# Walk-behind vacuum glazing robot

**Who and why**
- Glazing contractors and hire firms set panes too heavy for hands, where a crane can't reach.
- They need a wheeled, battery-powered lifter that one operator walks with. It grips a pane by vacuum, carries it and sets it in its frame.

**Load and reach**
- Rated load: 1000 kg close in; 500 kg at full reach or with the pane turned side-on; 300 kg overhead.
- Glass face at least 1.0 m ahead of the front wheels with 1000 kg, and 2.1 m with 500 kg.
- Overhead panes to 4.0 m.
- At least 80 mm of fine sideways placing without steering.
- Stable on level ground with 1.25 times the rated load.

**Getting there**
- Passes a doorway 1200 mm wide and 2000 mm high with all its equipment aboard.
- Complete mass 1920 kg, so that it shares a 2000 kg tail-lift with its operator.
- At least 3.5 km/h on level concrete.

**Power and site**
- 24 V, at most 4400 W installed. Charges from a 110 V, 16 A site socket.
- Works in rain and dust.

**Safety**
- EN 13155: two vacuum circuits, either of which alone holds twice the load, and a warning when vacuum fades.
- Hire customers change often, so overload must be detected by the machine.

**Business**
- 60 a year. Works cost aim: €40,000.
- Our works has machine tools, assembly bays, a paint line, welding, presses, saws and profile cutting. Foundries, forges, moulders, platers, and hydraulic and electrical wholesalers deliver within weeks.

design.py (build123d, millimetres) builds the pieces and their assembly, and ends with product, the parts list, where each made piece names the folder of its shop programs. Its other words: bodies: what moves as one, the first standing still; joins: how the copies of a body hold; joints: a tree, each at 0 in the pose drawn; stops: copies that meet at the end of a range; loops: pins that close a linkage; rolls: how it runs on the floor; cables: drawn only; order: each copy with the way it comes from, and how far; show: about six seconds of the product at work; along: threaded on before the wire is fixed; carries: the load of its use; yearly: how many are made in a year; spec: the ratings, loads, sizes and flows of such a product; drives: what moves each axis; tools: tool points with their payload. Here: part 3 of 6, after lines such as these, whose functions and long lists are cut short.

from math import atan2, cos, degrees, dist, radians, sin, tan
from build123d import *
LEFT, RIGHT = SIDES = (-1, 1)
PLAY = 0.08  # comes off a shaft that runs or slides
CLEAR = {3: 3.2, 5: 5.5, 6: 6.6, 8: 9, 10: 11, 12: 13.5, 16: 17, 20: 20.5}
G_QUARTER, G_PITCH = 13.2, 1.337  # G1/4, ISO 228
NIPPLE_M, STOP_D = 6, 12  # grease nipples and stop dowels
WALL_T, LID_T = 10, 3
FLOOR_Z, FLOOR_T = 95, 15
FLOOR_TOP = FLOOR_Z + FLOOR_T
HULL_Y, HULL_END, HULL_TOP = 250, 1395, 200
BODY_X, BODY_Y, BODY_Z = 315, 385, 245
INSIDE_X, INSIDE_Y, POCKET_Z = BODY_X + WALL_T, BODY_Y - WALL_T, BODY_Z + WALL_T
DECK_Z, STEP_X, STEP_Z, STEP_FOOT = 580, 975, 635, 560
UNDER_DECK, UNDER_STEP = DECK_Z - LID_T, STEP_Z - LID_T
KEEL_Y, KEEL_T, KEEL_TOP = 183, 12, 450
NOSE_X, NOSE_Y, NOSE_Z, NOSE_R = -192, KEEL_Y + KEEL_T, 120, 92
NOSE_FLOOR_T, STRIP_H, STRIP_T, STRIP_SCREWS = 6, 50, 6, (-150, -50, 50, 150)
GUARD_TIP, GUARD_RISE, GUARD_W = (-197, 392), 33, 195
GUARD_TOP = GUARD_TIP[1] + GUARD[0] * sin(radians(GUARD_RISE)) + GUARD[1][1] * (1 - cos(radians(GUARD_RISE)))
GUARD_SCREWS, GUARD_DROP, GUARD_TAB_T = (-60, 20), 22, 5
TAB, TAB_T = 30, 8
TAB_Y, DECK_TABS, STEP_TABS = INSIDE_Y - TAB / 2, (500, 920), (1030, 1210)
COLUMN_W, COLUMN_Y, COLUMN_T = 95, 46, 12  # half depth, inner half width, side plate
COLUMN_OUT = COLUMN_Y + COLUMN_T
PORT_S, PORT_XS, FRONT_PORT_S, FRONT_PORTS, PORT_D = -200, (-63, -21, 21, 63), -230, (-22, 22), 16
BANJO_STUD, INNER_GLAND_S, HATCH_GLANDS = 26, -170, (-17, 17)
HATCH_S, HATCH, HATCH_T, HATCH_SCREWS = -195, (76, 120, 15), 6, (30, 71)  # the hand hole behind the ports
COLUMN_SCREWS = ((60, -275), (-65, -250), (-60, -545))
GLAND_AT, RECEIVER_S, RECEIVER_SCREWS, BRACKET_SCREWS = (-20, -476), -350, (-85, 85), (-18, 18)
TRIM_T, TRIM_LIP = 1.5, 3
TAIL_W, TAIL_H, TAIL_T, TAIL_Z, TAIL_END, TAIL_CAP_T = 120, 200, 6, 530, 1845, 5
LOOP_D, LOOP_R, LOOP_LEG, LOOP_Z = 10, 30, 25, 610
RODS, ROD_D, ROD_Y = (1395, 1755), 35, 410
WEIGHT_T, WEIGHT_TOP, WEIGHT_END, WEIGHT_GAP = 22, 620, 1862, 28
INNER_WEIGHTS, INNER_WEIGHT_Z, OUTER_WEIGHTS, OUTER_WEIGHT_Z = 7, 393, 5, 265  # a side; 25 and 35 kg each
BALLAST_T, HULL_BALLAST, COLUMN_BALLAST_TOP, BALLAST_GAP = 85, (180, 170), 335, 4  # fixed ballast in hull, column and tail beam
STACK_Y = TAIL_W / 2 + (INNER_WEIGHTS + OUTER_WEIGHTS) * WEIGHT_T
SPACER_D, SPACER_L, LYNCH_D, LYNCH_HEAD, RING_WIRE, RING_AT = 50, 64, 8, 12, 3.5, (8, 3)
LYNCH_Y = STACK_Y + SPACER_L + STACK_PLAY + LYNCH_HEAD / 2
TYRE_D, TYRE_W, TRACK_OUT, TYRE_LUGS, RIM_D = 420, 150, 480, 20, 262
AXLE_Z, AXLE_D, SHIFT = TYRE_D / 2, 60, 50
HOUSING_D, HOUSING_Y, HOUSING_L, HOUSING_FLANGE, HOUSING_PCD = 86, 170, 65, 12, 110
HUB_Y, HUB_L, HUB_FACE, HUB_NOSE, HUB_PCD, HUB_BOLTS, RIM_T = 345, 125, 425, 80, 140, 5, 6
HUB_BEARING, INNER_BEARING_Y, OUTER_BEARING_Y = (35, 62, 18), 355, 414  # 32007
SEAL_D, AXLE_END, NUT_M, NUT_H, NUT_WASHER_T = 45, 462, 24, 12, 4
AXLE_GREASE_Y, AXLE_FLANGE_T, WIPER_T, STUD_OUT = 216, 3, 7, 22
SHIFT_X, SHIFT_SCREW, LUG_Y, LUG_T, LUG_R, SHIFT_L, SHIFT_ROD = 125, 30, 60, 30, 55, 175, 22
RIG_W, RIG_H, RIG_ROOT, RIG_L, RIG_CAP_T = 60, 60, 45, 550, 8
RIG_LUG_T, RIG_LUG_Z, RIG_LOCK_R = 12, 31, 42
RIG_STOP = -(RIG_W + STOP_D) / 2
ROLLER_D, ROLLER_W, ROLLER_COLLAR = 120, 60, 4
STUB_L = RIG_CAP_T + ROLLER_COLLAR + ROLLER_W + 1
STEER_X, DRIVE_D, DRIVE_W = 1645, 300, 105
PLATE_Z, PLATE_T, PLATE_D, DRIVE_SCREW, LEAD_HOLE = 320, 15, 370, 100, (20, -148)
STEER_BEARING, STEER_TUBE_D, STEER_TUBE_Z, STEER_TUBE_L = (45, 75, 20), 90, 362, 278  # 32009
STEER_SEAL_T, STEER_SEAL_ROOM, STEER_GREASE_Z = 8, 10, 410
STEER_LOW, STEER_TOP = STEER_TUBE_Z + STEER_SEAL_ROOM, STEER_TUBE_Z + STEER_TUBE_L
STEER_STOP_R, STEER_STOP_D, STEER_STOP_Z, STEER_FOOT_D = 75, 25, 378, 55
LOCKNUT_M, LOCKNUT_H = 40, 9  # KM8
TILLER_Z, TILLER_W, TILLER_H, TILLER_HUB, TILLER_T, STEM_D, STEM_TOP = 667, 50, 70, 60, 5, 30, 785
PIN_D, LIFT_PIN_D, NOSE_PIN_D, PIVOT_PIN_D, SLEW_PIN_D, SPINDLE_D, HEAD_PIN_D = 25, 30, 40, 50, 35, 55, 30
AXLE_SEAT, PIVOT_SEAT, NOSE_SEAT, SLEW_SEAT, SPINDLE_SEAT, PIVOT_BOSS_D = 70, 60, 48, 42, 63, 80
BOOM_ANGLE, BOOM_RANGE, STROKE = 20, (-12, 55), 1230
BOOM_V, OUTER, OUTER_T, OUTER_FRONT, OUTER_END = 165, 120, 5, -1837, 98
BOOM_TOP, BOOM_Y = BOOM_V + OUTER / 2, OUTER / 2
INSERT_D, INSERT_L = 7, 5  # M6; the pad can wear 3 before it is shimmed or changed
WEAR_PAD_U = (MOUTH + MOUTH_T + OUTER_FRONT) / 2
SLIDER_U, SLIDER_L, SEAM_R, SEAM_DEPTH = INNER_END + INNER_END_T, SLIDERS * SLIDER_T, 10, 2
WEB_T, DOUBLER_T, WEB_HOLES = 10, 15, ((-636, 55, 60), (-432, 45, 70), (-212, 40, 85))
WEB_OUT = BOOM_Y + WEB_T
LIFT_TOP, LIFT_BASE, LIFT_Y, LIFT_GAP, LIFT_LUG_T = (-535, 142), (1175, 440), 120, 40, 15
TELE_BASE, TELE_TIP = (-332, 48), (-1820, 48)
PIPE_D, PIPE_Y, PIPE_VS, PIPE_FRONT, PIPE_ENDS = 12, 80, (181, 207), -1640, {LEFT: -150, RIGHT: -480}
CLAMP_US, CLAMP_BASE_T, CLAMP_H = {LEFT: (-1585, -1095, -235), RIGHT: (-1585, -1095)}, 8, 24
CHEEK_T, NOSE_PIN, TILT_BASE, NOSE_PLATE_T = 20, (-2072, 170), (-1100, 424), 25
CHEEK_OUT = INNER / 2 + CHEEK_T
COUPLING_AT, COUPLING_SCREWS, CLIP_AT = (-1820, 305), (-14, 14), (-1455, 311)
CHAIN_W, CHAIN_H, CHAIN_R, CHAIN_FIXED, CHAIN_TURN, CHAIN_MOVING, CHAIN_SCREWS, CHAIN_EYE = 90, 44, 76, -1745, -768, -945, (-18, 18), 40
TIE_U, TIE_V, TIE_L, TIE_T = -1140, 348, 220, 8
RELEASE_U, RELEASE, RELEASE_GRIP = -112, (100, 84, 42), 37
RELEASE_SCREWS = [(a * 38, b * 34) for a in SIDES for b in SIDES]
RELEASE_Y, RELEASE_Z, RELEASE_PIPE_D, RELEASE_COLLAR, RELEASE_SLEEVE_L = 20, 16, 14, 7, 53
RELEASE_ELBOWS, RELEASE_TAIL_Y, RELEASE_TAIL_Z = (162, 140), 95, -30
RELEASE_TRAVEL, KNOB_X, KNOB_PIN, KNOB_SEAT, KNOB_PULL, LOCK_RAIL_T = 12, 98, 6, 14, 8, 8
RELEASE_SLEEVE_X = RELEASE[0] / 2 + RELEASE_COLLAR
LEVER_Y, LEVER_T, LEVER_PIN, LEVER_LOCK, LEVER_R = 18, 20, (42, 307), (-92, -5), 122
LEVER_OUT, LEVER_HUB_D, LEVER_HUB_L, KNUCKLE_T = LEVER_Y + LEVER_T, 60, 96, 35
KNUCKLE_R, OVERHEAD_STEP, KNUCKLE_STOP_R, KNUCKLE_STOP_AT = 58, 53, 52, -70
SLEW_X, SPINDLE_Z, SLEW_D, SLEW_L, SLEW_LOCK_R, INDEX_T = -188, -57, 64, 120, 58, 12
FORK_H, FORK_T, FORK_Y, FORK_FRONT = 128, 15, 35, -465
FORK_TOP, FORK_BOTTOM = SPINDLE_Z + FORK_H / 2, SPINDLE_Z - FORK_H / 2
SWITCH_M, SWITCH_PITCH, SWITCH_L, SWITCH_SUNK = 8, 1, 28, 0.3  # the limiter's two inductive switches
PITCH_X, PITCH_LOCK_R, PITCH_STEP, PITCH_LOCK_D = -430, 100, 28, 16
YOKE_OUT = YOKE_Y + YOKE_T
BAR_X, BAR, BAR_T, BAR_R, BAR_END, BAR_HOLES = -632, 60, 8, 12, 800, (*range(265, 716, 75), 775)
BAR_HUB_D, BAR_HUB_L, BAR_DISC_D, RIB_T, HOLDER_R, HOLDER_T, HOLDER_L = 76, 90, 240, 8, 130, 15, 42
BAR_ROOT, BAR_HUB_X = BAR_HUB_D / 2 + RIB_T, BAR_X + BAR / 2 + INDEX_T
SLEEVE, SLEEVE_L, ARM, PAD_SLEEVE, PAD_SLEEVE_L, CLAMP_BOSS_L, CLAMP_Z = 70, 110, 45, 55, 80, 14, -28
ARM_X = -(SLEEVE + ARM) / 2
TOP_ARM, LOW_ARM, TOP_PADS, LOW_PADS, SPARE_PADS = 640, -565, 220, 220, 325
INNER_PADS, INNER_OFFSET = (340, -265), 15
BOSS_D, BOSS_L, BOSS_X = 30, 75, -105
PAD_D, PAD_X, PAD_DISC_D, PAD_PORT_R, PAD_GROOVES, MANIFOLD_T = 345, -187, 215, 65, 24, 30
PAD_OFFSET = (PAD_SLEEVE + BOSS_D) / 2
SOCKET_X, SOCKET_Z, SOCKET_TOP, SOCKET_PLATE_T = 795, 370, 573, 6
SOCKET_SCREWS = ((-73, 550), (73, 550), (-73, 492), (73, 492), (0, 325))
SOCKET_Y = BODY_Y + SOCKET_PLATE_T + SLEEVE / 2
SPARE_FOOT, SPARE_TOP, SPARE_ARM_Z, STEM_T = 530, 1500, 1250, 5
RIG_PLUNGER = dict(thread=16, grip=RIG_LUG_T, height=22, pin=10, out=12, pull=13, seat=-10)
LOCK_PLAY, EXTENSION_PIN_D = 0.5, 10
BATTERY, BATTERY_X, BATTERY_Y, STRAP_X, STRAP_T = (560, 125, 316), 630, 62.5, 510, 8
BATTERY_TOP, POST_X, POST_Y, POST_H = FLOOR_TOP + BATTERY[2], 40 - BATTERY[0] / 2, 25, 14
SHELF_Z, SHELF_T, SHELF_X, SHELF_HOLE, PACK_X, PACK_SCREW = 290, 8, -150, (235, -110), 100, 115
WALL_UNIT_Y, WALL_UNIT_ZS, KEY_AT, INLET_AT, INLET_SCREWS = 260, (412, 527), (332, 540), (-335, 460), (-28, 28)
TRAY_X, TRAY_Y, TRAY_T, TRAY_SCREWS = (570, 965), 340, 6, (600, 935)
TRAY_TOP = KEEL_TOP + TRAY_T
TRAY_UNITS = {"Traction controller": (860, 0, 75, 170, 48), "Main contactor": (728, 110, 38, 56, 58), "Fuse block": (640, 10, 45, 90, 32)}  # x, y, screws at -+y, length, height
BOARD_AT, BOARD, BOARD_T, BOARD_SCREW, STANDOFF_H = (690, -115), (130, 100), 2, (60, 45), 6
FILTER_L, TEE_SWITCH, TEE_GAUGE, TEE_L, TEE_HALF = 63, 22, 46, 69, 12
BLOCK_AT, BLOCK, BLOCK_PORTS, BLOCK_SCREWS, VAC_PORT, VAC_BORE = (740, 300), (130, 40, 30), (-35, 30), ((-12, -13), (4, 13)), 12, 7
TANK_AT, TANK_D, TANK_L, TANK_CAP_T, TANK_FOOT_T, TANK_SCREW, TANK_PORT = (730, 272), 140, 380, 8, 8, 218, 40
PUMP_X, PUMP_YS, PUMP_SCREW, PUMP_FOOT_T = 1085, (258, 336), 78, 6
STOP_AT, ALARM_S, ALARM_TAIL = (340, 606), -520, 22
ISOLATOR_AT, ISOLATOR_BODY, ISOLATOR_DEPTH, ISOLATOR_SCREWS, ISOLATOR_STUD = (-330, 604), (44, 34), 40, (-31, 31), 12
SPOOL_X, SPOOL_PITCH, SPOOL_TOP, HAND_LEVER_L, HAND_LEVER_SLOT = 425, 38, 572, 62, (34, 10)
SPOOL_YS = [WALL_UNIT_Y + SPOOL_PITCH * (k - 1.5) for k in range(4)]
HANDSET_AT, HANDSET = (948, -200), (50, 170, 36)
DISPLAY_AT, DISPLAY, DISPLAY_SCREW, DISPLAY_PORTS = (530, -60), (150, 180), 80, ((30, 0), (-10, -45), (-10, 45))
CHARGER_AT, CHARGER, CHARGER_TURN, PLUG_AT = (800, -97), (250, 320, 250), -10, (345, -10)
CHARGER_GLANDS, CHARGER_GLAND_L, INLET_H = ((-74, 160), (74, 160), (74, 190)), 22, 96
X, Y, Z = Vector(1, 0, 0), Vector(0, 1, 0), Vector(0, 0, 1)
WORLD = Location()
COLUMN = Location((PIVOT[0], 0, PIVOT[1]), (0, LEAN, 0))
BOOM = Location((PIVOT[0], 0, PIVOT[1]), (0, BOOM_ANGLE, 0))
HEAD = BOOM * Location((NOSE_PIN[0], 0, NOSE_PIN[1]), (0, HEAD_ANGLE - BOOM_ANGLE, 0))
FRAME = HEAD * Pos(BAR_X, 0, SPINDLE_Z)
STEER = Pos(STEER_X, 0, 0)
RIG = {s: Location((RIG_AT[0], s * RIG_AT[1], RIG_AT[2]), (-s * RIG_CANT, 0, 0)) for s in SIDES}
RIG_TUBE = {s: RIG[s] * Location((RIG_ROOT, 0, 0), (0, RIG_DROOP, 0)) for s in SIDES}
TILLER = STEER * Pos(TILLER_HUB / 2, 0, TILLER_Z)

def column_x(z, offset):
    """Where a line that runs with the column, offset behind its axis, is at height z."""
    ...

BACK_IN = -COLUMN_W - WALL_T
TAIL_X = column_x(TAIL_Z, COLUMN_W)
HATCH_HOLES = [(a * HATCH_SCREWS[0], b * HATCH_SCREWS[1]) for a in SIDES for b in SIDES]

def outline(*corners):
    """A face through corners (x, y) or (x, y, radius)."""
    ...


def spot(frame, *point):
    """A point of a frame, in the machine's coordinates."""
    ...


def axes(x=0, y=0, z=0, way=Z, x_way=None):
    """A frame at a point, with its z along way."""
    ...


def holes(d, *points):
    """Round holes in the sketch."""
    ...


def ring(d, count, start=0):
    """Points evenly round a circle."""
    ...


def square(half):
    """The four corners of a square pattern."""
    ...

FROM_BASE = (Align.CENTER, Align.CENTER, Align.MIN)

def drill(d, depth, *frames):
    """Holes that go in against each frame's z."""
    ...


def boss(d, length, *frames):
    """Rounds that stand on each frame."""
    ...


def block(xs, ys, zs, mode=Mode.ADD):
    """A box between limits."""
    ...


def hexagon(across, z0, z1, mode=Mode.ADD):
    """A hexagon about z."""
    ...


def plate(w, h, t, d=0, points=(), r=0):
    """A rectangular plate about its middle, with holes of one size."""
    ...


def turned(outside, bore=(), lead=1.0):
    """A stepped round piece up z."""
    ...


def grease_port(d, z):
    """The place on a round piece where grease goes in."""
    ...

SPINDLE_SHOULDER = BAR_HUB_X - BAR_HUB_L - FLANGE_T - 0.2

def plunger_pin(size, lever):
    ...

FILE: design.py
def make_rig_bolt():
    return plunger_pin(RIG_PLUNGER, 0)


def make_pitch_lock():
    return turned([(PITCH_LOCK_D - PLAY, 2 * YOKE_OUT + 10), (32, 8), (20, 10), (34, 8)])


def make_extension_pin():
    return turned([(EXTENSION_PIN_D - PLAY, BAR + 8), (18, 4), (12, 6), (22, 5)], lead=0.5)


def make_head_pin():
    with BuildPart() as part:
        add(turned([(HEAD_PIN_D - PLAY, 2 * LEVER_OUT + 18)]))
        with Locations((-14, -14, 2 * LEVER_OUT + 13)):
            Torus(17, 2.5)
    return part.part


def make_grease_nipple():  # DIN 71412 A
    with BuildPart() as part:
        boss(NIPPLE_M, 5.5, axes(way=-Z))
        hexagon(7, 0, 3)
        boss(4.5, 7, axes())
        boss(6.5, 3.5, axes(z=7))
    return part.part


def edge_trim(opening, t):
    """A rubber channel round a cable way in a plate t thick."""
    w, h, r = opening
    with BuildPart() as part:
        for z, height, grow in ((-TRIM_T, TRIM_T, TRIM_LIP), (0, t, 0), (t, TRIM_T, TRIM_LIP)):
            with BuildSketch(Plane.XY.offset(z)):
                RectangleRounded(w + 2 * grow, h + 2 * grow, r + grow)
                RectangleRounded(w - 2 * TRIM_T, h - 2 * TRIM_T, r - TRIM_T, mode=Mode.SUBTRACT)
            extrude(amount=height)
    return part.part


def make_lynch_pin():
    with BuildPart() as part:
        boss(LYNCH_D, 50, axes(z=ROD_D / 2 - 50))
        boss(LYNCH_HEAD, 12, axes(z=ROD_D / 2))
        block((-4, 4), (0, RING_AT[0] + 4), (ROD_D / 2, ROD_D / 2 + 12))
        with Locations(axes(0, *RING_AT, Y)):
            Torus((ROD_D + RING_WIRE) / 2 + RING_AT[1], RING_WIRE / 2 + 0.1, mode=Mode.SUBTRACT)
    return part.part


def make_lynch_ring():
    with BuildPart() as part:
        Torus((ROD_D + RING_WIRE) / 2 + RING_AT[1], RING_WIRE / 2)
    return part.part


def make_pad_rubber():
    r, disc = PAD_D / 2, PAD_DISC_D / 2
    ribs = [p for x in range(24, 150, 14) for p in ((x, 5), (x, 8), (x + 4, 8), (x + 4, 5))]
    with BuildPart() as part:
        with BuildSketch(Plane.XZ):
            add(outline((8, 5), *ribs, (152, 5), (156, 8), (r - 4, 0), (r, 0), (r, 4), (150, 24, 30), (disc, 34), (disc, 27), (disc + 8, 27), (disc + 8, 22), (8, 22)))
        revolve(axis=Axis.Z)
        with PolarLocations(84, PAD_GROOVES):
            Box(124, 3, 7.5, align=FROM_BASE, mode=Mode.SUBTRACT)  # these lead the air across the rings to the port
        drill(10, 22, axes(PAD_PORT_R, 0, 22))
    return part.part


def make_pad_disc():
    disc, collar = PAD_DISC_D / 2, BOSS_X - PAD_X
    with BuildPart() as part:
        with BuildSketch(Plane.XZ):
            add(outline((0, 22), (disc + 8, 22), (disc + 8, 27), (disc, 27), (disc, 36), (84, 38), (82, 43), (20, 43), (18, 56), (11, 58), (11, collar - 8), (BOSS_D / 2, collar - 8),
                        (BOSS_D / 2, collar), (8, collar), (8, collar + BOSS_L + STUD_OUT), (0, collar + BOSS_L + STUD_OUT)))
        revolve(axis=Axis.Z)
        boss(18, 26, axes(PAD_PORT_R, 0, 40))
        boss(13, 26, axes(PAD_PORT_R, 0, 58, X))
        drill(7, 4, *[axes(x, y, 43) for x, y in ring(120, 6, 30)])
    return part.part


def make_clamp_lever():
    reach = SLEEVE / 2 + CLAMP_BOSS_L - BAR / 2
    with BuildPart() as part:
        boss(10, reach + 6, axes())
        boss(20, 22, axes(z=reach + 6))
        boss(12, 80, axes(0, 0, reach + 18, Vector(0, 3, 1).normalized()))
    return part.part


MANIFOLD_PORTS = [(x, z) for x in (-15, 15) for z in (-30, 30)]
SPARE_OUTLET, BLANK_L = MANIFOLD_PORTS[1], 12  # each manifold feeds three pads


def make_hose_manifold():
    with BuildPart() as part:
        add(plate(56, 90, MANIFOLD_T, CLEAR[10], [(0, 0)], 4))
        boss(16, 28, *[axes(*at, MANIFOLD_T) for at in MANIFOLD_PORTS if at != SPARE_OUTLET])
        drill(G_QUARTER, BLANK_L + 3, axes(*SPARE_OUTLET, MANIFOLD_T))
        boss(16, 32, *[axes(x, s * 45, MANIFOLD_T / 2, Y * s) for x in (-15, 15) for s in SIDES])  # inlets, and couplings for the extension arm
    return part.part


def make_outlet_blank():
    with BuildPart() as part:
        boss(G_QUARTER, BLANK_L, axes(way=-Z))
        boss(18, 3, axes())
        hexagon(6, -4, 3, Mode.SUBTRACT)
    return part.part


HOSE_FORK_AT, HOSE_FORK_LEAN, HOSE_FORK_STAGGER = (-634, 470, 1719), 24, (-12, 0, 10)  # where each circuit branches to the upper and the lower manifold
HOSE_FORK_D, HOSE_FORK_L, HOSE_FORK_PITCH = 19, 24, 18


def make_hose_fork():
    with BuildPart() as part:
        with BuildSketch():
            SlotCenterToCenter(HOSE_FORK_PITCH, HOSE_FORK_D, rotation=90)
        extrude(amount=-HOSE_FORK_L)
        boss(HOSE_FORK_D - 1, HOSE_FORK_L, axes())
        chamfer(part.edges().group_by(Axis.Z)[-1], 1)
    return part.part


def make_hose_couplings():
    with BuildPart() as part:
        add(plate(46, 62, 26, CLEAR[6], [(u, 0) for u in COUPLING_SCREWS], 3))
        boss(22, 75, *[axes(-20, s * 18, 14, -X) for s in SIDES])
        boss(15, 22, *[axes(20, s * 18, 14, X) for s in SIDES])
    return part.part


def make_pipe_clamp():
    with BuildPart() as part:
        add(plate(30, 52, CLAMP_H, CLEAR[6], [(0, 0)], 3))
        drill(PIPE_D, 30, *[axes(15, v - sum(PIPE_VS) / 2, CLAMP_H / 2, X) for v in PIPE_VS])
    return part.part


def make_pipe_union():
    with BuildPart() as part:
        boss(16, 62, axes(z=-14))
        hexagon(20, -14, 2)
        hexagon(20, 8, 24)
        drill(PIPE_D, 14, axes(z=-14, way=-Z))
        drill(8, 62, axes(z=48))
    return part.part


def make_banjo():
    with BuildPart() as part:
        boss(PORT_D, BANJO_STUD, axes(way=-Z))
        boss(30, 22, axes())
        hexagon(19, 22, 30)
        boss(13, 46, axes(0, 0, 12, X))
        drill(8, BANJO_STUD + 17, axes(z=17))
        drill(VAC_BORE, 46, axes(46, 0, 12, X))
    return part.part


def make_gland():
    with BuildPart() as part:
        boss(PORT_D, COLUMN_T - 2, axes(way=-Z))
        hexagon(22, 0, 6)
        boss(21, 20, axes())
        drill(10.2, 30, axes(z=20))
    return part.part


def make_blanking_plug():
    with BuildPart() as part:
        boss(PORT_D, COLUMN_T - 2, axes(way=-Z))
        boss(22, 4, axes())
        hexagon(8, -2, 4, Mode.SUBTRACT)
    return part.part

def make_port_cap():
    with BuildPart() as part:
        boss(PORT_D, COLUMN_T - 2, axes(way=-Z))
        add(turned([(30, 8)], lead=2))
        hexagon(12, 1, 8, Mode.SUBTRACT)
    return part.part


def make_chain_end():
    with BuildPart() as part:
        block((-15, 15), (-CHAIN_W / 2, CHAIN_W / 2), (0, 3))
        for s in SIDES:
            with BuildSketch(Plane.XZ.offset(s * CHAIN_W / 2)):
                add(outline((-15, 0), (CHAIN_EYE + 18, 0, 18), (CHAIN_EYE + 18, CHAIN_H, 18), (10, CHAIN_H, 10), (-15, 8)))
            extrude(amount=s * 3)
        drill(CLEAR[6], 3, *[axes(0, y, 3) for y in CHAIN_SCREWS])
    return part.part


def release_pipes(x):
    """A frame on each of the release valve's two ways, pointing rearward."""
    return [axes(x, s * RELEASE_Y, RELEASE_Z, X) for s in SIDES]


def make_release_valve():
    length, width, height = RELEASE
    rear = RELEASE_SLEEVE_X + RELEASE_SLEEVE_L + RELEASE_TRAVEL
    with BuildPart() as part:
        add(plate(length, width, height, CLEAR[6], RELEASE_SCREWS, 3))
        drill(11, height - RELEASE_GRIP, *[axes(*at, height) for at in RELEASE_SCREWS])
        boss(17, 18, *release_pipes(-length / 2 - 18))
        boss(19, RELEASE_COLLAR, *release_pipes(length / 2), *release_pipes(rear))
        for s, x in zip(SIDES, RELEASE_ELBOWS):
            boss(RELEASE_PIPE_D, x - length / 2, axes(length / 2, s * RELEASE_Y, RELEASE_Z, X))
            boss(RELEASE_PIPE_D, RELEASE_TAIL_Y - s * RELEASE_Y, axes(x, s * RELEASE_Y, RELEASE_Z, Y))
            boss(RELEASE_PIPE_D, RELEASE_Z - RELEASE_TAIL_Z, axes(x, RELEASE_TAIL_Y, RELEASE_TAIL_Z))
            with Locations((x, s * RELEASE_Y, RELEASE_Z), (x, RELEASE_TAIL_Y, RELEASE_Z)):
                Box(17, 17, 17)
        block((length / 2, rear), (-7, 7), (0, LOCK_RAIL_T))  # the knob's pin drops into one hole at grip, and into the other at release
        drill(KNOB_PIN + LOCK_PLAY, LOCK_RAIL_T, *[axes(KNOB_X + x, 0, LOCK_RAIL_T) for x in (0, RELEASE_TRAVEL)])
    return part.part


def make_release_slide():
    with BuildPart() as part:
        boss(24, RELEASE_SLEEVE_L, *release_pipes(RELEASE_SLEEVE_X))
        block((KNOB_X - 11, KNOB_X + 11), (-38, 38), (LOCK_RAIL_T + 0.3, 32))
        boss(16, 10, axes(KNOB_X, 0, 32))
        drill(RELEASE_PIPE_D + PLAY, RELEASE_SLEEVE_L, *release_pipes(RELEASE_SLEEVE_X + RELEASE_SLEEVE_L))
        drill(KNOB_PIN + PLAY, 42, axes(KNOB_X, 0, 42))
        drill(KNOB_PIN + 3, KNOB_PULL + 3, axes(KNOB_X, 0, KNOB_SEAT + KNOB_PULL + 3))
    return part.part


def make_release_knob():
    with BuildPart() as part:
        boss(KNOB_PIN, 48, axes(z=2))
        boss(KNOB_PIN + 2.8, 3, axes(z=KNOB_SEAT))
        with Locations((0, 0, 58)):
            Sphere(14)
    return part.part


def make_head_switch():
    with BuildPart() as part:
        Cylinder(SWITCH_M / 2, SWITCH_L, align=FROM_BASE)
    return part.part


def make_receiver():
    with BuildPart() as part:
        add(plate(60, 2 * RECEIVER_SCREWS[1] + 20, 4, CLEAR[6], [(0, s) for s in RECEIVER_SCREWS], 6))
        with BuildSketch(Plane.XY.offset(4)):
            RectangleRounded(90, 146, 8)
        extrude(amount=56)
        chamfer(part.edges().group_by(Axis.Z)[-1], 5)
    return part.part


def make_battery():
    with BuildPart() as part:
        Box(*BATTERY, align=FROM_BASE)
        boss(20, POST_H, *[axes(POST_X, s * POST_Y, BATTERY[2]) for s in SIDES])
        drill(8, 12, *[axes(POST_X, s * POST_Y, BATTERY[2] + POST_H) for s in SIDES])
    return part.part


FUSE_H = 22


def make_battery_fuse():
    with BuildPart() as part:
        add(plate(22, 22, FUSE_H, r=3))
        boss(8, FUSE_H + 24, axes(z=-10))
    return part.part


PACK_PORTS = (20, 50)


def make_power_pack():
    with BuildPart() as part:
        add(plate(80, 2 * PACK_SCREW + 30, 8, CLEAR[8], [(0, s * PACK_SCREW) for s in SIDES], 6))
        block((-40, 40), (-70, 70), (8, 180))
        with BuildSketch(Plane.YZ.offset(-40)):
            with Locations((0, 112)):
                RectangleRounded(200, 200, 40)
        extrude(amount=-215)
        boss(44, 26, axes(-170, 0, 210))
        boss(130, 165, axes(40, 0, 100, X))
        boss(48, 70, axes(110, 0, 186, X))
        boss(20, 24, *[axes(0, y, 180) for y in PACK_PORTS])
        boss(12, 12, axes(170, 0, 165), axes(180, 0, 186, X))
    return part.part


def wall_unit_foot():
    """The foot of a unit that hangs on the front wall, about the middle of its two screws."""
    half = (WALL_UNIT_ZS[1] - WALL_UNIT_ZS[0]) / 2
    return plate(70, 2 * half + 30, 12, 8, [(0, s * half) for s in SIDES], 5)


VALVE_PITCH = 32  # room for a 19 spanner on each hose nut
VALVE_XS, VALVE_ZS, PORT_L = (385, 480), (498, 560), 15
VALVE_ROWS = [sum(VALVE_ZS) / 2 - s * VALVE_PITCH / 2 for s in SIDES]
VALVE_PORTS = [(y, z) for y in SPOOL_YS[1:] for z in VALVE_ROWS]  # A and B of the lift, tilt and telescope sections
VALVE_SIDE_PORTS = [(sum(VALVE_XS) / 2 + s * VALVE_PITCH / 2, z) for z in VALVE_ROWS for s in SIDES]  # P and T, then A and B of the first section, the side shift's
VALVE_SIDE, COIL_XS, COIL_D, COIL_L = WALL_UNIT_Y - 2 * SPOOL_PITCH, (405, 455), 28, 45
VALVE_BANK = axes(INSIDE_X, WALL_UNIT_Y, sum(WALL_UNIT_ZS) / 2, X)
SPOOLS = [Pos(SPOOL_X, y, SPOOL_TOP) for y in SPOOL_YS]


def make_valve_bank():
    local = VALVE_BANK.inverse()
    zs, xs = [z - VALVE_BANK.position.Z for z in VALVE_ZS], [x - INSIDE_X for x in VALVE_XS]
    with BuildPart() as part:
        add(wall_unit_foot())
        block((-30, 30), (zs[0], 48), (12, xs[0]))
        block((-2 * SPOOL_PITCH, 2 * SPOOL_PITCH), zs, xs)
        boss(COIL_D, COIL_L, *[local * axes(x, y, VALVE_ZS[0], -Z) for x in COIL_XS for y in SPOOL_YS])
        boss(16, PORT_L, *[local * axes(VALVE_XS[1], *at, X) for at in VALVE_PORTS], *[local * axes(x, VALVE_SIDE, z, -Y) for x, z in VALVE_SIDE_PORTS])
        boss(16, SPOOL_TOP - VALVE_ZS[1], *[local * f * Rot(X=180) for f in SPOOLS])
        drill(6, 12, *[local * f for f in SPOOLS])
    return part.part


def make_hand_lever():
    return turned([(6, 9), (7, HAND_LEVER_L)], lead=0.5)


def make_valve_driver():
    with BuildPart() as part:
        add(wall_unit_foot())
        block((-40, 40), (-45, 45), (12, 62))
        block((-30, 30), (-12, 12), (62, 76))
    return part.part


def tray_unit(name, columns=SIDES):
    _, _, half, length, height = TRAY_UNITS[name]
    with BuildPart() as part:
        add(plate(length, 2 * half + 18, 5, CLEAR[6], [(0, s * half) for s in SIDES], 4))
        block((-length / 2, length / 2), (12 - half, half - 12), (5, height))
        chamfer(part.edges().group_by(Axis.Z)[-1], 3)
        boss(12, 10, *[axes(a * (length / 2 - 14), b * (half - 24), height) for a in columns for b in SIDES])
    return part.part


def make_traction_controller():
    height = TRAY_UNITS["Traction controller"][4]
    with BuildPart() as part:
        add(tray_unit("Traction controller"))
        block((-10, 10), (-26, 26), (height, height + 8))  # signal socket
    return part.part


def make_main_contactor():
    return tray_unit("Main contactor")


def make_fuse_block():
    return tray_unit("Fuse block", (-1, 0, 1))


def make_battery_isolator():
    with BuildPart() as part:
        with BuildSketch():
            SlotOverall(2 * ISOLATOR_SCREWS[1] + 18, 38)
            holes(CLEAR[6], *[(y, 0) for y in ISOLATOR_SCREWS])
        extrude(amount=5)
        with BuildSketch():
            SlotOverall(*ISOLATOR_BODY)
        extrude(amount=-ISOLATOR_DEPTH)
        boss(24, 26, axes())
        boss(10, 20, *[axes(s * ISOLATOR_STUD, 0, -ISOLATOR_DEPTH, -Z) for s in SIDES])
        drill(14, 16, axes(z=26))
    return part.part


def make_isolator_key():
    with BuildPart() as part:
        boss(14 - PLAY, 24, axes(z=10))
        with BuildSketch(Plane.XZ):
            add(outline((-9, 30), (20, 32, 4), (20, 46, 5), (-14, 46, 5)))
        extrude(amount=4, both=True)
    return part.part


def make_vacuum_pump():
    with BuildPart() as part:
        add(plate(2 * PUMP_SCREW + 18, 44, PUMP_FOOT_T, CLEAR[6], [(s * PUMP_SCREW, 0) for s in SIDES], 6))
        block((-66, 0), (-34, 34), (PUMP_FOOT_T, 96))
        boss(66, 68, axes(0, 0, 44, X))
        with BuildSketch(Plane.XY.offset(96)):
            with Locations((-32, 0)):
                RectangleRounded(72, 76, 12)
        extrude(amount=26)
        boss(9, 4, *[axes(x - 32, y, 122) for x, y in square(27)])
        boss(12, 18, axes(-32, 0, 122))
    return part.part


def port_fitting(*steps, through=True):
    """A fitting that screws into a vacuum port: stud, hexagon, then round steps (diameter, length)."""
    with BuildPart() as part:
        boss(VAC_PORT, 6, axes(way=-Z))
        hexagon(17, 0, 7)
        z = 7
        for d, length in steps:
            boss(d, length, axes(z=z))
            z += length
        drill(VAC_BORE, z + 6 if through else 10, axes(z=-6, way=-Z))
    return part.part


def make_hose_nipple():
    return port_fitting((10, 16))


def make_check_valve():
    return port_fitting((22, 30), (10, 14))


def make_vacuum_switch():
    with BuildPart() as part:
        add(port_fitting((30, 34), through=False))
        block((-24, 24), (-9, 9), (41, 62))
    return part.part


def make_vacuum_elbow():
    with BuildPart() as part:
        add(port_fitting((16, 12)))
        block((-11, 18), (-11, 11), (19, 41))
        drill(VAC_PORT, 9, axes(18, 0, 30, X))
        drill(VAC_BORE, 18 + VAC_BORE / 2, axes(18, 0, 30, X))
        drill(VAC_BORE, 30, axes(z=30))
    return part.part


def make_vacuum_filter():
    with BuildPart() as part:
        add(port_fitting((22, 6), (36, 40), (22, FILTER_L - 53)))
        drill(VAC_PORT, 9, axes(z=FILTER_L))
    return part.part


def make_pad_tee():
    with BuildPart() as part:
        add(port_fitting((10, TEE_L - 7)))
        block((-TEE_HALF, TEE_HALF), (-TEE_HALF, TEE_HALF), (7, TEE_L - 14))
        boss(6, 12, axes(0, TEE_HALF, TEE_GAUGE, Y))
        drill(VAC_BORE, TEE_L, axes(z=TEE_L))
        drill(VAC_PORT, 7, axes(0, TEE_HALF, TEE_SWITCH, Y))
        drill(4, TEE_HALF + 12, *[axes(0, TEE_HALF + 12, z, Y) for z in (TEE_SWITCH, TEE_GAUGE)])
    return part.part


def make_pad_switch():
    return port_fitting((24, 30), through=False)


def make_pressure_sensor():
    return port_fitting((20, 30), (12, 10), through=False)


def make_boom_sensor():
    return port_fitting((34, 26), through=False)


def panel_device(*steps):
    """A device for an M20 panel hole: its threaded body goes down z, its head is round steps (diameter, length)."""
    with BuildPart() as part:
        add(turned(list(steps)))
        boss(20, 40, axes(way=-Z))
    return part.part


def make_stop_button():
    return panel_device((34, 10), (22, 12), (42, 18))


def make_alarm():
    with BuildPart() as part:
        with BuildSketch(Plane.XZ):
            add(outline((0, -ALARM_TAIL), (10, -ALARM_TAIL), (10, 0), (22, 0), (22, 18, 14), (0, 18)))
        revolve(axis=Axis.Z)
    return part.part


def make_key_switch():
    with BuildPart() as part:
        add(panel_device((30, 10)))
        block((-1.5, 1.5), (-12, 12), (10, 38))
    return part.part


def make_handset():  # lies behind the charger when it isn't in use
    width, length, height = HANDSET
    with BuildPart() as part:
        add(plate(width, length, height, r=12))
        boss(14, 3, *[axes(s * 11, y, height) for y in range(-30, 61, 30) for s in SIDES])
        boss(26, 10, axes(0, -62, height))
    return part.part


def make_display():
    with BuildPart() as part:
        add(plate(*DISPLAY, 5, CLEAR[6], [(0, s * DISPLAY_SCREW) for s in SIDES], 6))
        with BuildSketch():
            RectangleRounded(DISPLAY[0] - 40, DISPLAY[1] - 40, 5)
        extrude(amount=-24)
        boss(12, 10, *[axes(x, y, -24, -Z) for x, y in DISPLAY_PORTS])
        block((-50, 50), (-60, 60), (4, 5), Mode.SUBTRACT)
    return part.part


def make_charging_inlet():
    with BuildPart() as part:
        add(plate(36, INLET_H, 16, CLEAR[6], [(0, z) for z in INLET_SCREWS], 3))
        drill(12, 11, *[axes(0, z, 16) for z in INLET_SCREWS])
    return part.part


def make_charger():
    length, width, height = CHARGER
    with BuildPart() as part:
        with BuildSketch(Plane.YZ):
            add(outline((-width / 2, 0), (width / 2, 0), (width / 2, height - 28), (width / 2 - 70, height), (-width / 2, height)))
        extrude(amount=length / 2, both=True)
        block((8 - length / 2, length / 2 - 8), (8 - width / 2, 40), (height - 10, height), Mode.SUBTRACT)
        block((-length / 2, 6 - length / 2), (width / 2 - 42, width / 2 - 20), (20, height - 45), Mode.SUBTRACT)
        for s in SIDES:
            block((s * 85, s * 115), (-width / 2 - 10, -width / 2), (0, height - 12))
        with Locations(*[(x, -width / 2, z + k) for x in range(-52, 53, 13) for z in (54, 160) for k in range(0, 66, 13)]):
            Box(9, 12, 9, mode=Mode.SUBTRACT)
        boss(20, CHARGER_GLAND_L, *[axes(x, -width / 2, z, -Y) for x, z in CHARGER_GLANDS])
        boss(9, 2, *[axes(s * 100, -width / 2 - 10, z, -Y) for s in SIDES for z in (25, 222)], *[axes(s * 108, width / 2, z, Y) for s in SIDES for z in (25, 208)])
    return part.part


def make_mains_plug():
    return turned([(44, 36), (54, 50), (36, 30)], [(34, 30), (12, 86)], 2)


# Standard parts

def socket_screw(d, length, head):
    """head: the half section of the head, from the shank outward."""
    top = max(p[1] for p in head)
    with BuildPart() as part:
        with BuildSketch(Plane.XZ):
            add(outline((0, -length), (d / 2, -length), *head, (0, top)))
        revolve(axis=Axis.Z)
        hexagon(0.62 * d, top - 0.4 * d, top, Mode.SUBTRACT)
    return part.part


def cap_screw(d, length):
    r = {3: 2.75, 5: 4.25, 6: 5, 8: 6.5, 10: 8, 12: 9}[d]
    return socket_screw(d, length, [(d / 2, 0), (r, 0), (r, d)])


def button_screw(d, length):
    return socket_screw(d, length, [(d / 2, 0), (0.875 * d, 0), (0.875 * d, 0.12 * d), (0.7 * d, 0.38 * d), (0.4 * d, 0.55 * d)])


def countersunk_screw(d, length):
    return socket_screw(d, length, [(d / 2, -0.62 * d), (1.12 * d, 0)])


def set_screw(d, length):
    with BuildPart() as part:
        boss(d, length, axes(way=-Z))
        hexagon(d / 2, -d / 2, 0, Mode.SUBTRACT)
    return part.part


ACROSS = {6: 10, 8: 13, 10: 16, 12: 18, 16: 24, 20: 30, 24: 36}


def hex_bolt(d, length):
    with BuildPart() as part:
        boss(d, length, axes(way=-Z))
        hexagon(ACROSS[d], 0, {8: 5.3, 10: 6.4, 12: 7.5}[d])
    return part.part


def nut(d, height):
    with BuildPart() as part:
        hexagon(ACROSS[d], 0, height)
        drill(d, height, axes(z=height))
    return part.part


def nylon_nut(d, height, overall):
    with BuildPart() as part:
        hexagon(ACROSS[d], 0, height)
        boss(0.94 * ACROSS[d], overall, axes())
        drill(d, overall, axes(z=overall))
    return part.part


def dowel(d, length):
    return turned([(d, length)], lead=0.5)


def insert():
    with BuildPart() as part:
        boss(INSERT_D, INSERT_L, axes(way=-Z))
        drill(6, INSERT_L, axes())
    return part.part


# Places

def side(y):
    """A plate drawn in side view, whose z = 0 face is at y and whose thickness goes toward -y."""
    return Location(Plane.XZ.offset(-y))


def pair(inner, t, frame=WORLD):
    """The left and the right of two side plates."""
    return [frame * side(-inner), frame * side(inner + t)]


def level(s, z, t):
    """A level plate: as drawn where s is RIGHT, turned over where it is LEFT."""
    return Pos(0, 0, z) if s == RIGHT else Pos(0, 0, z + t) * Rot(X=180)


def outward(x, y, z, frame=WORLD):
    """A left and a right frame, each with its z pointing away from the middle."""
    return [frame * axes(x, s * y, z, Y * s) for s in SIDES]


def inward(x, y, z, frame=WORLD):
    return [frame * axes(x, s * y, z, Y * -s) for s in SIDES]


def aimed(base, tip):
    """The frames of a cylinder's barrel and rod, at its two pins."""
    turn = (0, degrees(atan2(tip.X - base.X, tip.Z - base.Z)), 0)
    return Location(base, turn), Location(tip, turn)


LIFTS = [aimed(Vector(LIFT_BASE[0], s * LIFT_Y, LIFT_BASE[1]), spot(BOOM, LIFT_TOP[0], s * LIFT_Y, LIFT_TOP[1])) for s in SIDES]
TELES = aimed(spot(BOOM, TELE_BASE[0], 0, TELE_BASE[1]), spot(BOOM, TELE_TIP[0], 0, TELE_TIP[1]))
TILTS = aimed(spot(BOOM, TILT_BASE[0], 0, TILT_BASE[1]), spot(HEAD, LEVER_PIN[0], 0, LEVER_PIN[1]))
WHEELS = outward(0, 0, AXLE_Z)
SLEW = HEAD * Pos(SLEW_X, 0, 0)
PITCH_PIN = HEAD * Pos(PITCH_X, 0, SPINDLE_Z)
SPINDLE = HEAD * axes(0, 0, SPINDLE_Z, -X)
SPARES = [Location((SOCKET_X, s * SOCKET_Y, 0), (0, 0, 90 * s)) for s in SIDES]
ARMS = [FRAME * Pos(0, 0, TOP_ARM), FRAME * Pos(0, 0, LOW_ARM) * Rot(X=180), *[f * Pos(0, 0, SPARE_ARM_Z) for f in SPARES]]
INNERS = [FRAME * Pos(0, 0, INNER_PADS[0]), FRAME * Pos(0, 0, INNER_PADS[1]) * Rot(X=180)]
ARM_PADS = [f * Pos(0, s * half, 0) for f, half in zip(ARMS, (TOP_PADS, LOW_PADS, SPARE_PADS, SPARE_PADS)) for s in SIDES]
BOSSES = [f * Pos(0, 0, PAD_OFFSET) for f in ARM_PADS] + [f * Pos(0, -INNER_OFFSET - PAD_OFFSET, 0) for f in INNERS]
PORT_TURNS = (-90, 30, 150, -90, 60, 120, 60, 120, -60, -90)  # where each pad's hose elbow points
PADS = [f * axes(PAD_X, 0, 0, X) * Rot(Z=turn) for f, turn in zip(BOSSES, PORT_TURNS)]
# Each sleeve has a tapped boss; its screw seats on the boss, and the tip enters a hole in the tube inside
PEGS = [*[FRAME * axes(0, SLEEVE / 2, z, Y, X * s) for z, s in ((TOP_ARM, -1), (LOW_ARM, 1))], *[f * axes(0, SLEEVE / 2, 0, Y) for f in ARMS[2:] + INNERS],
        *[f * axes(ARM_X + PAD_SLEEVE / 2, 0, 0, X) for f in ARM_PADS]]
MANIFOLDS = [f * Pos(0, 0, CLAMP_BOSS_L) for f in PEGS[:2]]
COLLAR_FACES = [BOOM * axes(WEAR_PAD_U, 0, BOOM_V, X) * Rot(Z=a) * axes(way=Y) for a in range(0, 360, 90)]
SLIDER_KEEPER = BOOM * axes(SLIDER_U + SLIDER_L, 0, BOOM_V, X)
CLAMPS = [BOOM * axes(u, s * BOOM_Y, sum(PIPE_VS) / 2, Y * s) for s in SIDES for u in CLAMP_US[s]] + [BOOM * axes(CLIP_AT[0], CHEEK_OUT - CLAMP_BASE_T, CLIP_AT[1], Y)]
PIPES = {s: [BOOM * axes(PIPE_FRONT, s * PIPE_Y, v, X) for v in PIPE_VS] for s in SIDES}
UNIONS = [BOOM * axes(u, s * PIPE_Y, v, way) for s in SIDES for v in PIPE_VS for u, way in ((PIPE_FRONT, -X), (PIPE_ENDS[s], X))]
BANJOS = [*[COLUMN * axes(x, -COLUMN_OUT, PORT_S, -Y) * Rot(Z=turn) for x, turn in zip(PORT_XS, (75, 70))],
          *[COLUMN * axes(x, COLUMN_OUT, PORT_S, Y) * Rot(Z=turn) for x, turn in zip(PORT_XS, (35, -35))],
          *[COLUMN * axes(-COLUMN_W, y, FRONT_PORT_S, -X, Z) for y in FRONT_PORTS]]
COLUMN_HATCH = COLUMN * axes(COLUMN_W, 0, HATCH_S, X)
CHAIN_ENDS = [BOOM * Pos(CHAIN_FIXED, 0, BOOM_TOP + TIE_T), BOOM * Pos(CHAIN_MOVING, 0, TIE_V + TIE_T)]
RELEASE_VALVE = BOOM * Pos(RELEASE_U, 0, BOOM_TOP + WALL_T)
RELEASE_KNOB = RELEASE_VALVE * Pos(KNOB_X, 0, 0)
HOSE_FORKS = [Pos(*HOSE_FORK_AT) * Rot(Y=HOSE_FORK_LEAN) * Pos(Vector(HOSE_FORK_STAGGER) * s) for s in SIDES]
COUPLINGS = BOOM * axes(COUPLING_AT[0], CHEEK_OUT, COUPLING_AT[1], Y)
RECEIVER = COLUMN * axes(-COLUMN_W, 0, RECEIVER_S, -X)
TANK_Z = POCKET_Z + TANK_FOOT_T + TANK_D / 2
TANKS = [axes(TANK_AT[0] - TANK_L / 2, s * TANK_AT[1], TANK_Z, X) for s in SIDES]
BLOCKS = [Pos(BLOCK_AT[0], s * BLOCK_AT[1], TRAY_TOP) for s in SIDES]
FILTERS = [f * axes(BLOCK_PORTS[1] + 18, 0, BLOCK[2] + 30, X) for f in BLOCKS]
TEES = [f * Pos(0, 0, FILTER_L) for f in FILTERS]
PUMPS = [Pos(PUMP_X, s * y, POCKET_Z) for s in SIDES for y in PUMP_YS]
BOARD_POSTS = [Pos(BOARD_AT[0] + a * BOARD_SCREW[0], BOARD_AT[1] + b * BOARD_SCREW[1], KEEL_TOP) for a, b in square(1)]
BOARD_LIFT = TRAY_T + STANDOFF_H
PANEL = [axes(STEP_X, *STOP_AT, -X), axes(BODY_X, *KEY_AT, -X)]
ISOLATOR, ALARM = axes(STEP_X, *ISOLATOR_AT, -X), COLUMN * axes(-COLUMN_W, 0, ALARM_S, -X)
POSTS = [Pos(BATTERY_X + POST_X, a * BATTERY_Y + b * POST_Y, BATTERY_TOP + POST_H) for a, b in square(1)]
LID_TABS = [Pos(x, s * TAB_Y, z) for xs, z in ((DECK_TABS, UNDER_DECK), (STEP_TABS, UNDER_STEP)) for x in xs for s in SIDES]
STRAP_TABS = [Pos(STRAP_X, s * (KEEL_Y - TAB / 2), BATTERY_TOP) for s in SIDES]
RIG_OUT = RIG_LUG_Z + RIG_LUG_T
RIG_LOCKS = [RIG[s] * Pos(0, -s * RIG_LOCK_R, RIG_OUT) for s in SIDES]
ROLLERS = [RIG_TUBE[s] * axes(RIG_L, 0, 0, X) for s in SIDES]
SLEW_LOCK = SLEW * Pos(-SLEW_LOCK_R, 0, FORK_TOP + FORK_T)
HOLDER = FRAME * Pos((BAR + HOLDER_L) / 2, 0, HOLDER_R)
PIVOT_BOSS = COLUMN * axes(0, -COLUMN_OUT, 0, Y) * Rot(Z=135)
SLEW_BARREL, BAR_HUB = SLEW * Pos(0, 0, SPINDLE_Z - SLEW_L / 2), SPINDLE * Pos(0, 0, -BAR_HUB_X)
STEER_TUBE = STEER * Pos(0, 0, STEER_TUBE_Z) * Rot(Z=180)
STEER_RACES = [STEER * Pos(0, 0, STEER_LOW), STEER * axes(z=STEER_TOP - STEER_SEAL_ROOM, way=-Z)]
NIPPLES = [*[f * grease_port(HOUSING_D, AXLE_GREASE_Y) for f in WHEELS], PIVOT_BOSS * grease_port(PIVOT_BOSS_D, COLUMN_OUT), HEAD * Pos(0, 0, KNUCKLE_R),
           SLEW_BARREL * grease_port(SLEW_D, SLEW_L / 2), BAR_HUB * grease_port(BAR_HUB_D, BAR_HUB_L / 2),
           STEER_TUBE * grease_port(STEER_TUBE_D, STEER_GREASE_Z - STEER_TUBE_Z)]

# Each pin from one end, and its length; both ends get a keeper washer
LONG_PINS = [BOOM * axes(u, -WEB_OUT, v, Y) for u, v in (TELE_BASE, TELE_TIP, TILT_BASE)]
RIG_PINS = [RIG[s] * Pos(0, 0, -RIG_OUT) for s in SIDES]
SHORT_PINS = [HEAD * axes(LEVER_PIN[0], -LEVER_OUT, LEVER_PIN[1], Y)]
BASE_PINS = [axes(LIFT_BASE[0], s * (LIFT_Y - LIFT_GAP / 2 - LIFT_LUG_T), LIFT_BASE[1], Y * s) for s in SIDES]
PITCH_PINS = [PITCH_PIN * axes(0, -YOKE_OUT, 0, Y)]
PINS = [(f, length) for frames, length in ((LONG_PINS, 2 * WEB_OUT), (RIG_PINS, 2 * RIG_OUT), (SHORT_PINS, 2 * LEVER_OUT), (BASE_PINS, LIFT_GAP + 2 * LIFT_LUG_T), (PITCH_PINS, 2 * YOKE_OUT)) for f in frames]
KEEPERS = [end for f, length in PINS for end in (f * Rot(X=180), f * Pos(0, 0, length))] + [f * Pos(0, 0, STUB_L) for f in ROLLERS]
BIG_KEEPERS = [BOOM * axes(0, WEB_OUT + DOUBLER_T, 0, Y), HEAD * axes(0, CHEEK_OUT, 0, Y)]
NOSE_KEEPER = HEAD * axes(0, -CHEEK_OUT, 0, -Y) * Rot(Z=-BOOM_ANGLE)

AT = {
    # Chassis
    "Floor": [Pos((BODY_X + HULL_END) / 2, 0, FLOOR_Z)],
    "Keel": pair(KEEL_Y, KEEL_T),
    "Bulkhead": [axes(BODY_X, way=X)],
    "Left front wall": [axes(BODY_X, way=X)],
    "Right front wall": [axes(BODY_X, way=X)],
    "Side wall": pair(INSIDE_Y, WALL_T),
    "Pocket floor": [level(s, BODY_Z, WALL_T) for s in SIDES],
    "Hull side": pair(HULL_Y - WALL_T, WALL_T),
    "Hull end": [axes(HULL_END - WALL_T, 0, (FLOOR_TOP + HULL_TOP) / 2, X)],
    "Hull top": [Pos((HULL_END + column_x(HULL_TOP + WALL_T, -COLUMN_W)) / 2, s * (HULL_Y + COLUMN_OUT) / 2, HULL_TOP) for s in SIDES],
    "Back wall": [COLUMN * axes(BACK_IN, way=X)],
    "Step wall": [axes(STEP_X, way=X)],
    "Lid ledge": [axes(STEP_X - TAB_T, 0, (UNDER_DECK + STEP_FOOT) / 2, X)],
    "Tab": [f * Pos(0, 0, -TAB_T) for f in LID_TABS + STRAP_TABS],
    "Nose floor": [Pos((BODY_X + NOSE_X + WALL_T) / 2, 0, NOSE_Z)],
    "Nose bar": [axes(NOSE_X, 0, NOSE_Z + STRIP_H / 2, X)],
    "Shelf": [Pos(0, 0, SHELF_Z)],
    "Battery frame": [Pos(BATTERY_X, 0, FLOOR_TOP)],
    "Lift lug": [f for inner in (LIFT_Y - LIFT_GAP / 2 - LIFT_LUG_T, LIFT_Y + LIFT_GAP / 2) for f in pair(inner, LIFT_LUG_T)],
    "Column side": pair(COLUMN_Y, COLUMN_T, COLUMN),
    "Column front": [COLUMN * axes(-COLUMN_W, way=X)],
    "Column back": [COLUMN * axes(COLUMN_W - WALL_T, way=X)],
    "Column hatch": [COLUMN_HATCH],
    "Hatch screw": [COLUMN_HATCH * Pos(y, s, HATCH_T) for y, s in HATCH_HOLES],
    "Column screw": [COLUMN * axes(x, COLUMN_OUT, s, Y) for x, s in COLUMN_SCREWS],
    "Pivot boss": [PIVOT_BOSS],
    "Tail beam": [Pos(TAIL_X, 0, TAIL_Z)],
    "Tail cap": [axes(TAIL_END, 0, TAIL_Z, X)],
    "Tow loop": [axes(TAIL_END + TAIL_CAP_T, 0, LOOP_Z, Z, -Y)],
    "Ballast rod": [axes(x, 0, TAIL_Z, Y) for x in RODS],
    "Hull ballast": [Pos(HULL_END - WALL_T - BALLAST_GAP - HULL_BALLAST[0] / 2, s * (COLUMN_OUT + HULL_Y - WALL_T) / 2, FLOOR_TOP) for s in SIDES],
    "Column ballast": [side(BALLAST_T / 2)],
    "Beam ballast": [side(BALLAST_T / 2)],
    "Tail ballast": [side(BALLAST_T / 2)],
    "Steering tube": [STEER_TUBE],
    "Steering stop": [STEER * Pos(0, 0, STEER_STOP_Z)],
    "Upper rig lug": [RIG[s] * level(-s, RIG_LUG_Z, RIG_LUG_T) for s in SIDES],
    "Lower rig lug": [RIG[s] * level(-s, -RIG_OUT, RIG_LUG_T) for s in SIDES],
    # Covers and ballast
    "Hood": [Pos(BODY_X - 1, 0, UNDER_DECK) * Rot(Z=180)],
    "Nose strip": [axes(NOSE_X - LID_T, 0, NOSE_Z + STRIP_H / 2, -X)],
    "Strip screw": [axes(NOSE_X - LID_T - STRIP_T, y, NOSE_Z + STRIP_H / 2, -X) for y in STRIP_SCREWS],

    "Left mudguard": [Location((GUARD_TIP[0], -NOSE_Y - GUARD_W / 2, GUARD_TIP[1]), (0, -GUARD_RISE, 0))],
    "Right mudguard": [Location((GUARD_TIP[0], NOSE_Y + GUARD_W / 2, GUARD_TIP[1]), (0, -GUARD_RISE, 0))],
    "Mudguard tab": outward(sum(GUARD_SCREWS) / 2, NOSE_Y, GUARD_TOP - GUARD_DROP),
    "Mudguard screw": [f for x in GUARD_SCREWS for f in outward(x, NOSE_Y + GUARD_TAB_T, GUARD_TOP - GUARD_DROP)],
    "Deck lid": [Pos(0, 0, UNDER_DECK)],
    "Step lid": [level(s, UNDER_STEP, LID_T) for s in SIDES],
    "Lid screw": [f * Pos(0, 0, LID_T) for f in LID_TABS],
    "Inner weight": [pair(TAIL_W / 2 + i * WEIGHT_T, WEIGHT_T)[k] for i in range(INNER_WEIGHTS) for k in (0, 1)],
    "Outer weight": [pair(TAIL_W / 2 + (INNER_WEIGHTS + i) * WEIGHT_T, WEIGHT_T)[k] for i in range(OUTER_WEIGHTS) for k in (0, 1)],
    "Weight spacer": [f for x in RODS for f in outward(x, STACK_Y, TAIL_Z)],
    "Spacer screw": [axes(x - ROD_D / 2 - 10, s * (STACK_Y + SPACER_L / 2), TAIL_Z, -X) for x in RODS for s in SIDES],
    "Lynch pin": [Pos(x, s * LYNCH_Y, TAIL_Z) * Rot(Z=90 - 90 * s) for x in RODS for s in SIDES],
    "Lynch ring": [f for x in RODS for f in outward(x, LYNCH_Y + RING_AT[0], TAIL_Z + RING_AT[1])],
    "Socket plate": pair(BODY_Y, SOCKET_PLATE_T, Pos(SOCKET_X, 0, 0)),
    "Socket": [f * Pos(0, 0, SOCKET_Z) for f in SPARES],
    "Socket liner": [f * Pos(0, 0, SOCKET_Z) for f in SPARES],
    "Socket floor": [f * Pos(0, 0, SOCKET_Z - 5) for f in SPARES],
    "Socket screw": [f for x, z in SOCKET_SCREWS for f in outward(SOCKET_X + x, BODY_Y + SOCKET_PLATE_T, z)],
    # Front axle
    "Axle": [axes(0, -AXLE_END, AXLE_Z, Y)],
    "Axle housing": outward(0, HOUSING_Y, AXLE_Z),
    "Axle bush": outward(0, HOUSING_Y - AXLE_FLANGE_T, AXLE_Z),
    "Axle wiper": outward(0, HOUSING_Y + HOUSING_L - WIPER_T, AXLE_Z),
    "Grease nipple": NIPPLES,
    "Housing screw": [f for x, z in ring(HOUSING_PCD, 4, 45) for f in outward(x, NOSE_Y + HOUSING_FLANGE, AXLE_Z + z)],
    "Shift lug": [Pos(0, 0, AXLE_Z) * side(LUG_Y + LUG_T)],
    "Lug dowel": [Pos(0, LUG_Y + LUG_T / 2, AXLE_Z - 50)],
    "Shift barrel": [axes(SHIFT_X, -KEEL_Y, AXLE_Z, Y)],
    "Shift rod": [axes(SHIFT_X, LUG_Y, AXLE_Z, Y)],
    "Shift screw": [axes(SHIFT_X + x, -NOSE_Y, AXLE_Z + z, -Y) for x, z in square(SHIFT_SCREW)],
    "Shift nut": [axes(SHIFT_X, LUG_Y + LUG_T, AXLE_Z, Y)],
    "Hub": [f * Pos(0, 0, HUB_Y) for f in WHEELS],
    "Hub cone": [f * g for f in WHEELS for g in (Pos(0, 0, INNER_BEARING_Y), axes(z=OUTER_BEARING_Y + HUB_BEARING[2], way=-Z))],
    "Hub cup": [f * g for f in WHEELS for g in (Pos(0, 0, INNER_BEARING_Y), axes(z=OUTER_BEARING_Y + HUB_BEARING[2], way=-Z))],
    "Hub seal": [f * Pos(0, 0, HUB_Y + 1) for f in WHEELS],
    "Hub washer": [f * Pos(0, 0, OUTER_BEARING_Y + HUB_BEARING[2]) for f in WHEELS],
    "Hub nut": [f * Pos(0, 0, OUTER_BEARING_Y + HUB_BEARING[2] + NUT_WASHER_T + k * NUT_H) for k in (0, 1) for f in WHEELS],
    "Hub cap": [f * Pos(0, 0, HUB_Y + HUB_L - 6) for f in WHEELS],
    "Rim": [f * Pos(0, 0, TRACK_OUT - TYRE_W / 2) for f in WHEELS],
    "Tyre": [f * Pos(0, 0, TRACK_OUT - TYRE_W / 2) for f in WHEELS],
    "Wheel bolt": [f * Pos(x, y, HUB_FACE + RIM_T) for f in WHEELS for x, y in ring(HUB_PCD, HUB_BOLTS)],
    # Outriggers
    "Rig head": [RIG[s] * level(-s, -RIG_H / 2, RIG_H) for s in SIDES],
    "Rig tube": [RIG_TUBE[s] for s in SIDES],
    "Rig cap": ROLLERS,
    "Roller stub": ROLLERS,
    "Roller": [f * Pos(0, 0, RIG_CAP_T + ROLLER_COLLAR + 0.5) for f in ROLLERS],
    "Rig stop": [RIG[s] * Pos(RIG_STOP, -s * RIG_STOP, -40) for s in SIDES],
    "Rig plunger": RIG_LOCKS,
    "Rig bolt": RIG_LOCKS,
    # Drive and steering
    "Drive plate": [STEER * Pos(0, 0, PLATE_Z)],
    "Steering shaft": [STEER * Pos(0, 0, PLATE_Z)],
    "Stop peg": [STEER * Pos(STEER_STOP_R, 0, PLATE_Z)],
    "Steering cone": STEER_RACES,
    "Steering cup": STEER_RACES,
    "Steering seal": [STEER * Pos(0, 0, STEER_TUBE_Z + 1), STEER * axes(z=STEER_TOP - 1, way=-Z)],
    "Seal sleeve": [STEER * Pos(0, 0, STEER_TOP - STEER_SEAL_ROOM)],
    "Locknut": [f * Pos(0, 0, k * LOCKNUT_H) for f in (STEER * Pos(0, 0, STEER_TOP), SPINDLE * Pos(0, 0, 8 - SPINDLE_SHOULDER)) for k in (0, 1)],
    "Drive housing": [STEER],
    "Drive motor": [STEER * axes(0, -DRIVE_W / 2 - 59, DRIVE_D / 2, -Y)],
    "Drive brake": [STEER * axes(0, -DRIVE_W / 2 - 159, DRIVE_D / 2, -Y)],
    "Drive wheel": [STEER * axes(0, 0, DRIVE_D / 2, Y)],
    "Drive screw": [STEER * Pos(x, y, PLATE_Z + PLATE_T) for x, y in square(DRIVE_SCREW)],
    "Tiller hub": [STEER * Pos(0, 0, TILLER_Z)],
    "Tiller side": pair(TILLER_W / 2 - TILLER_T, TILLER_T, TILLER),
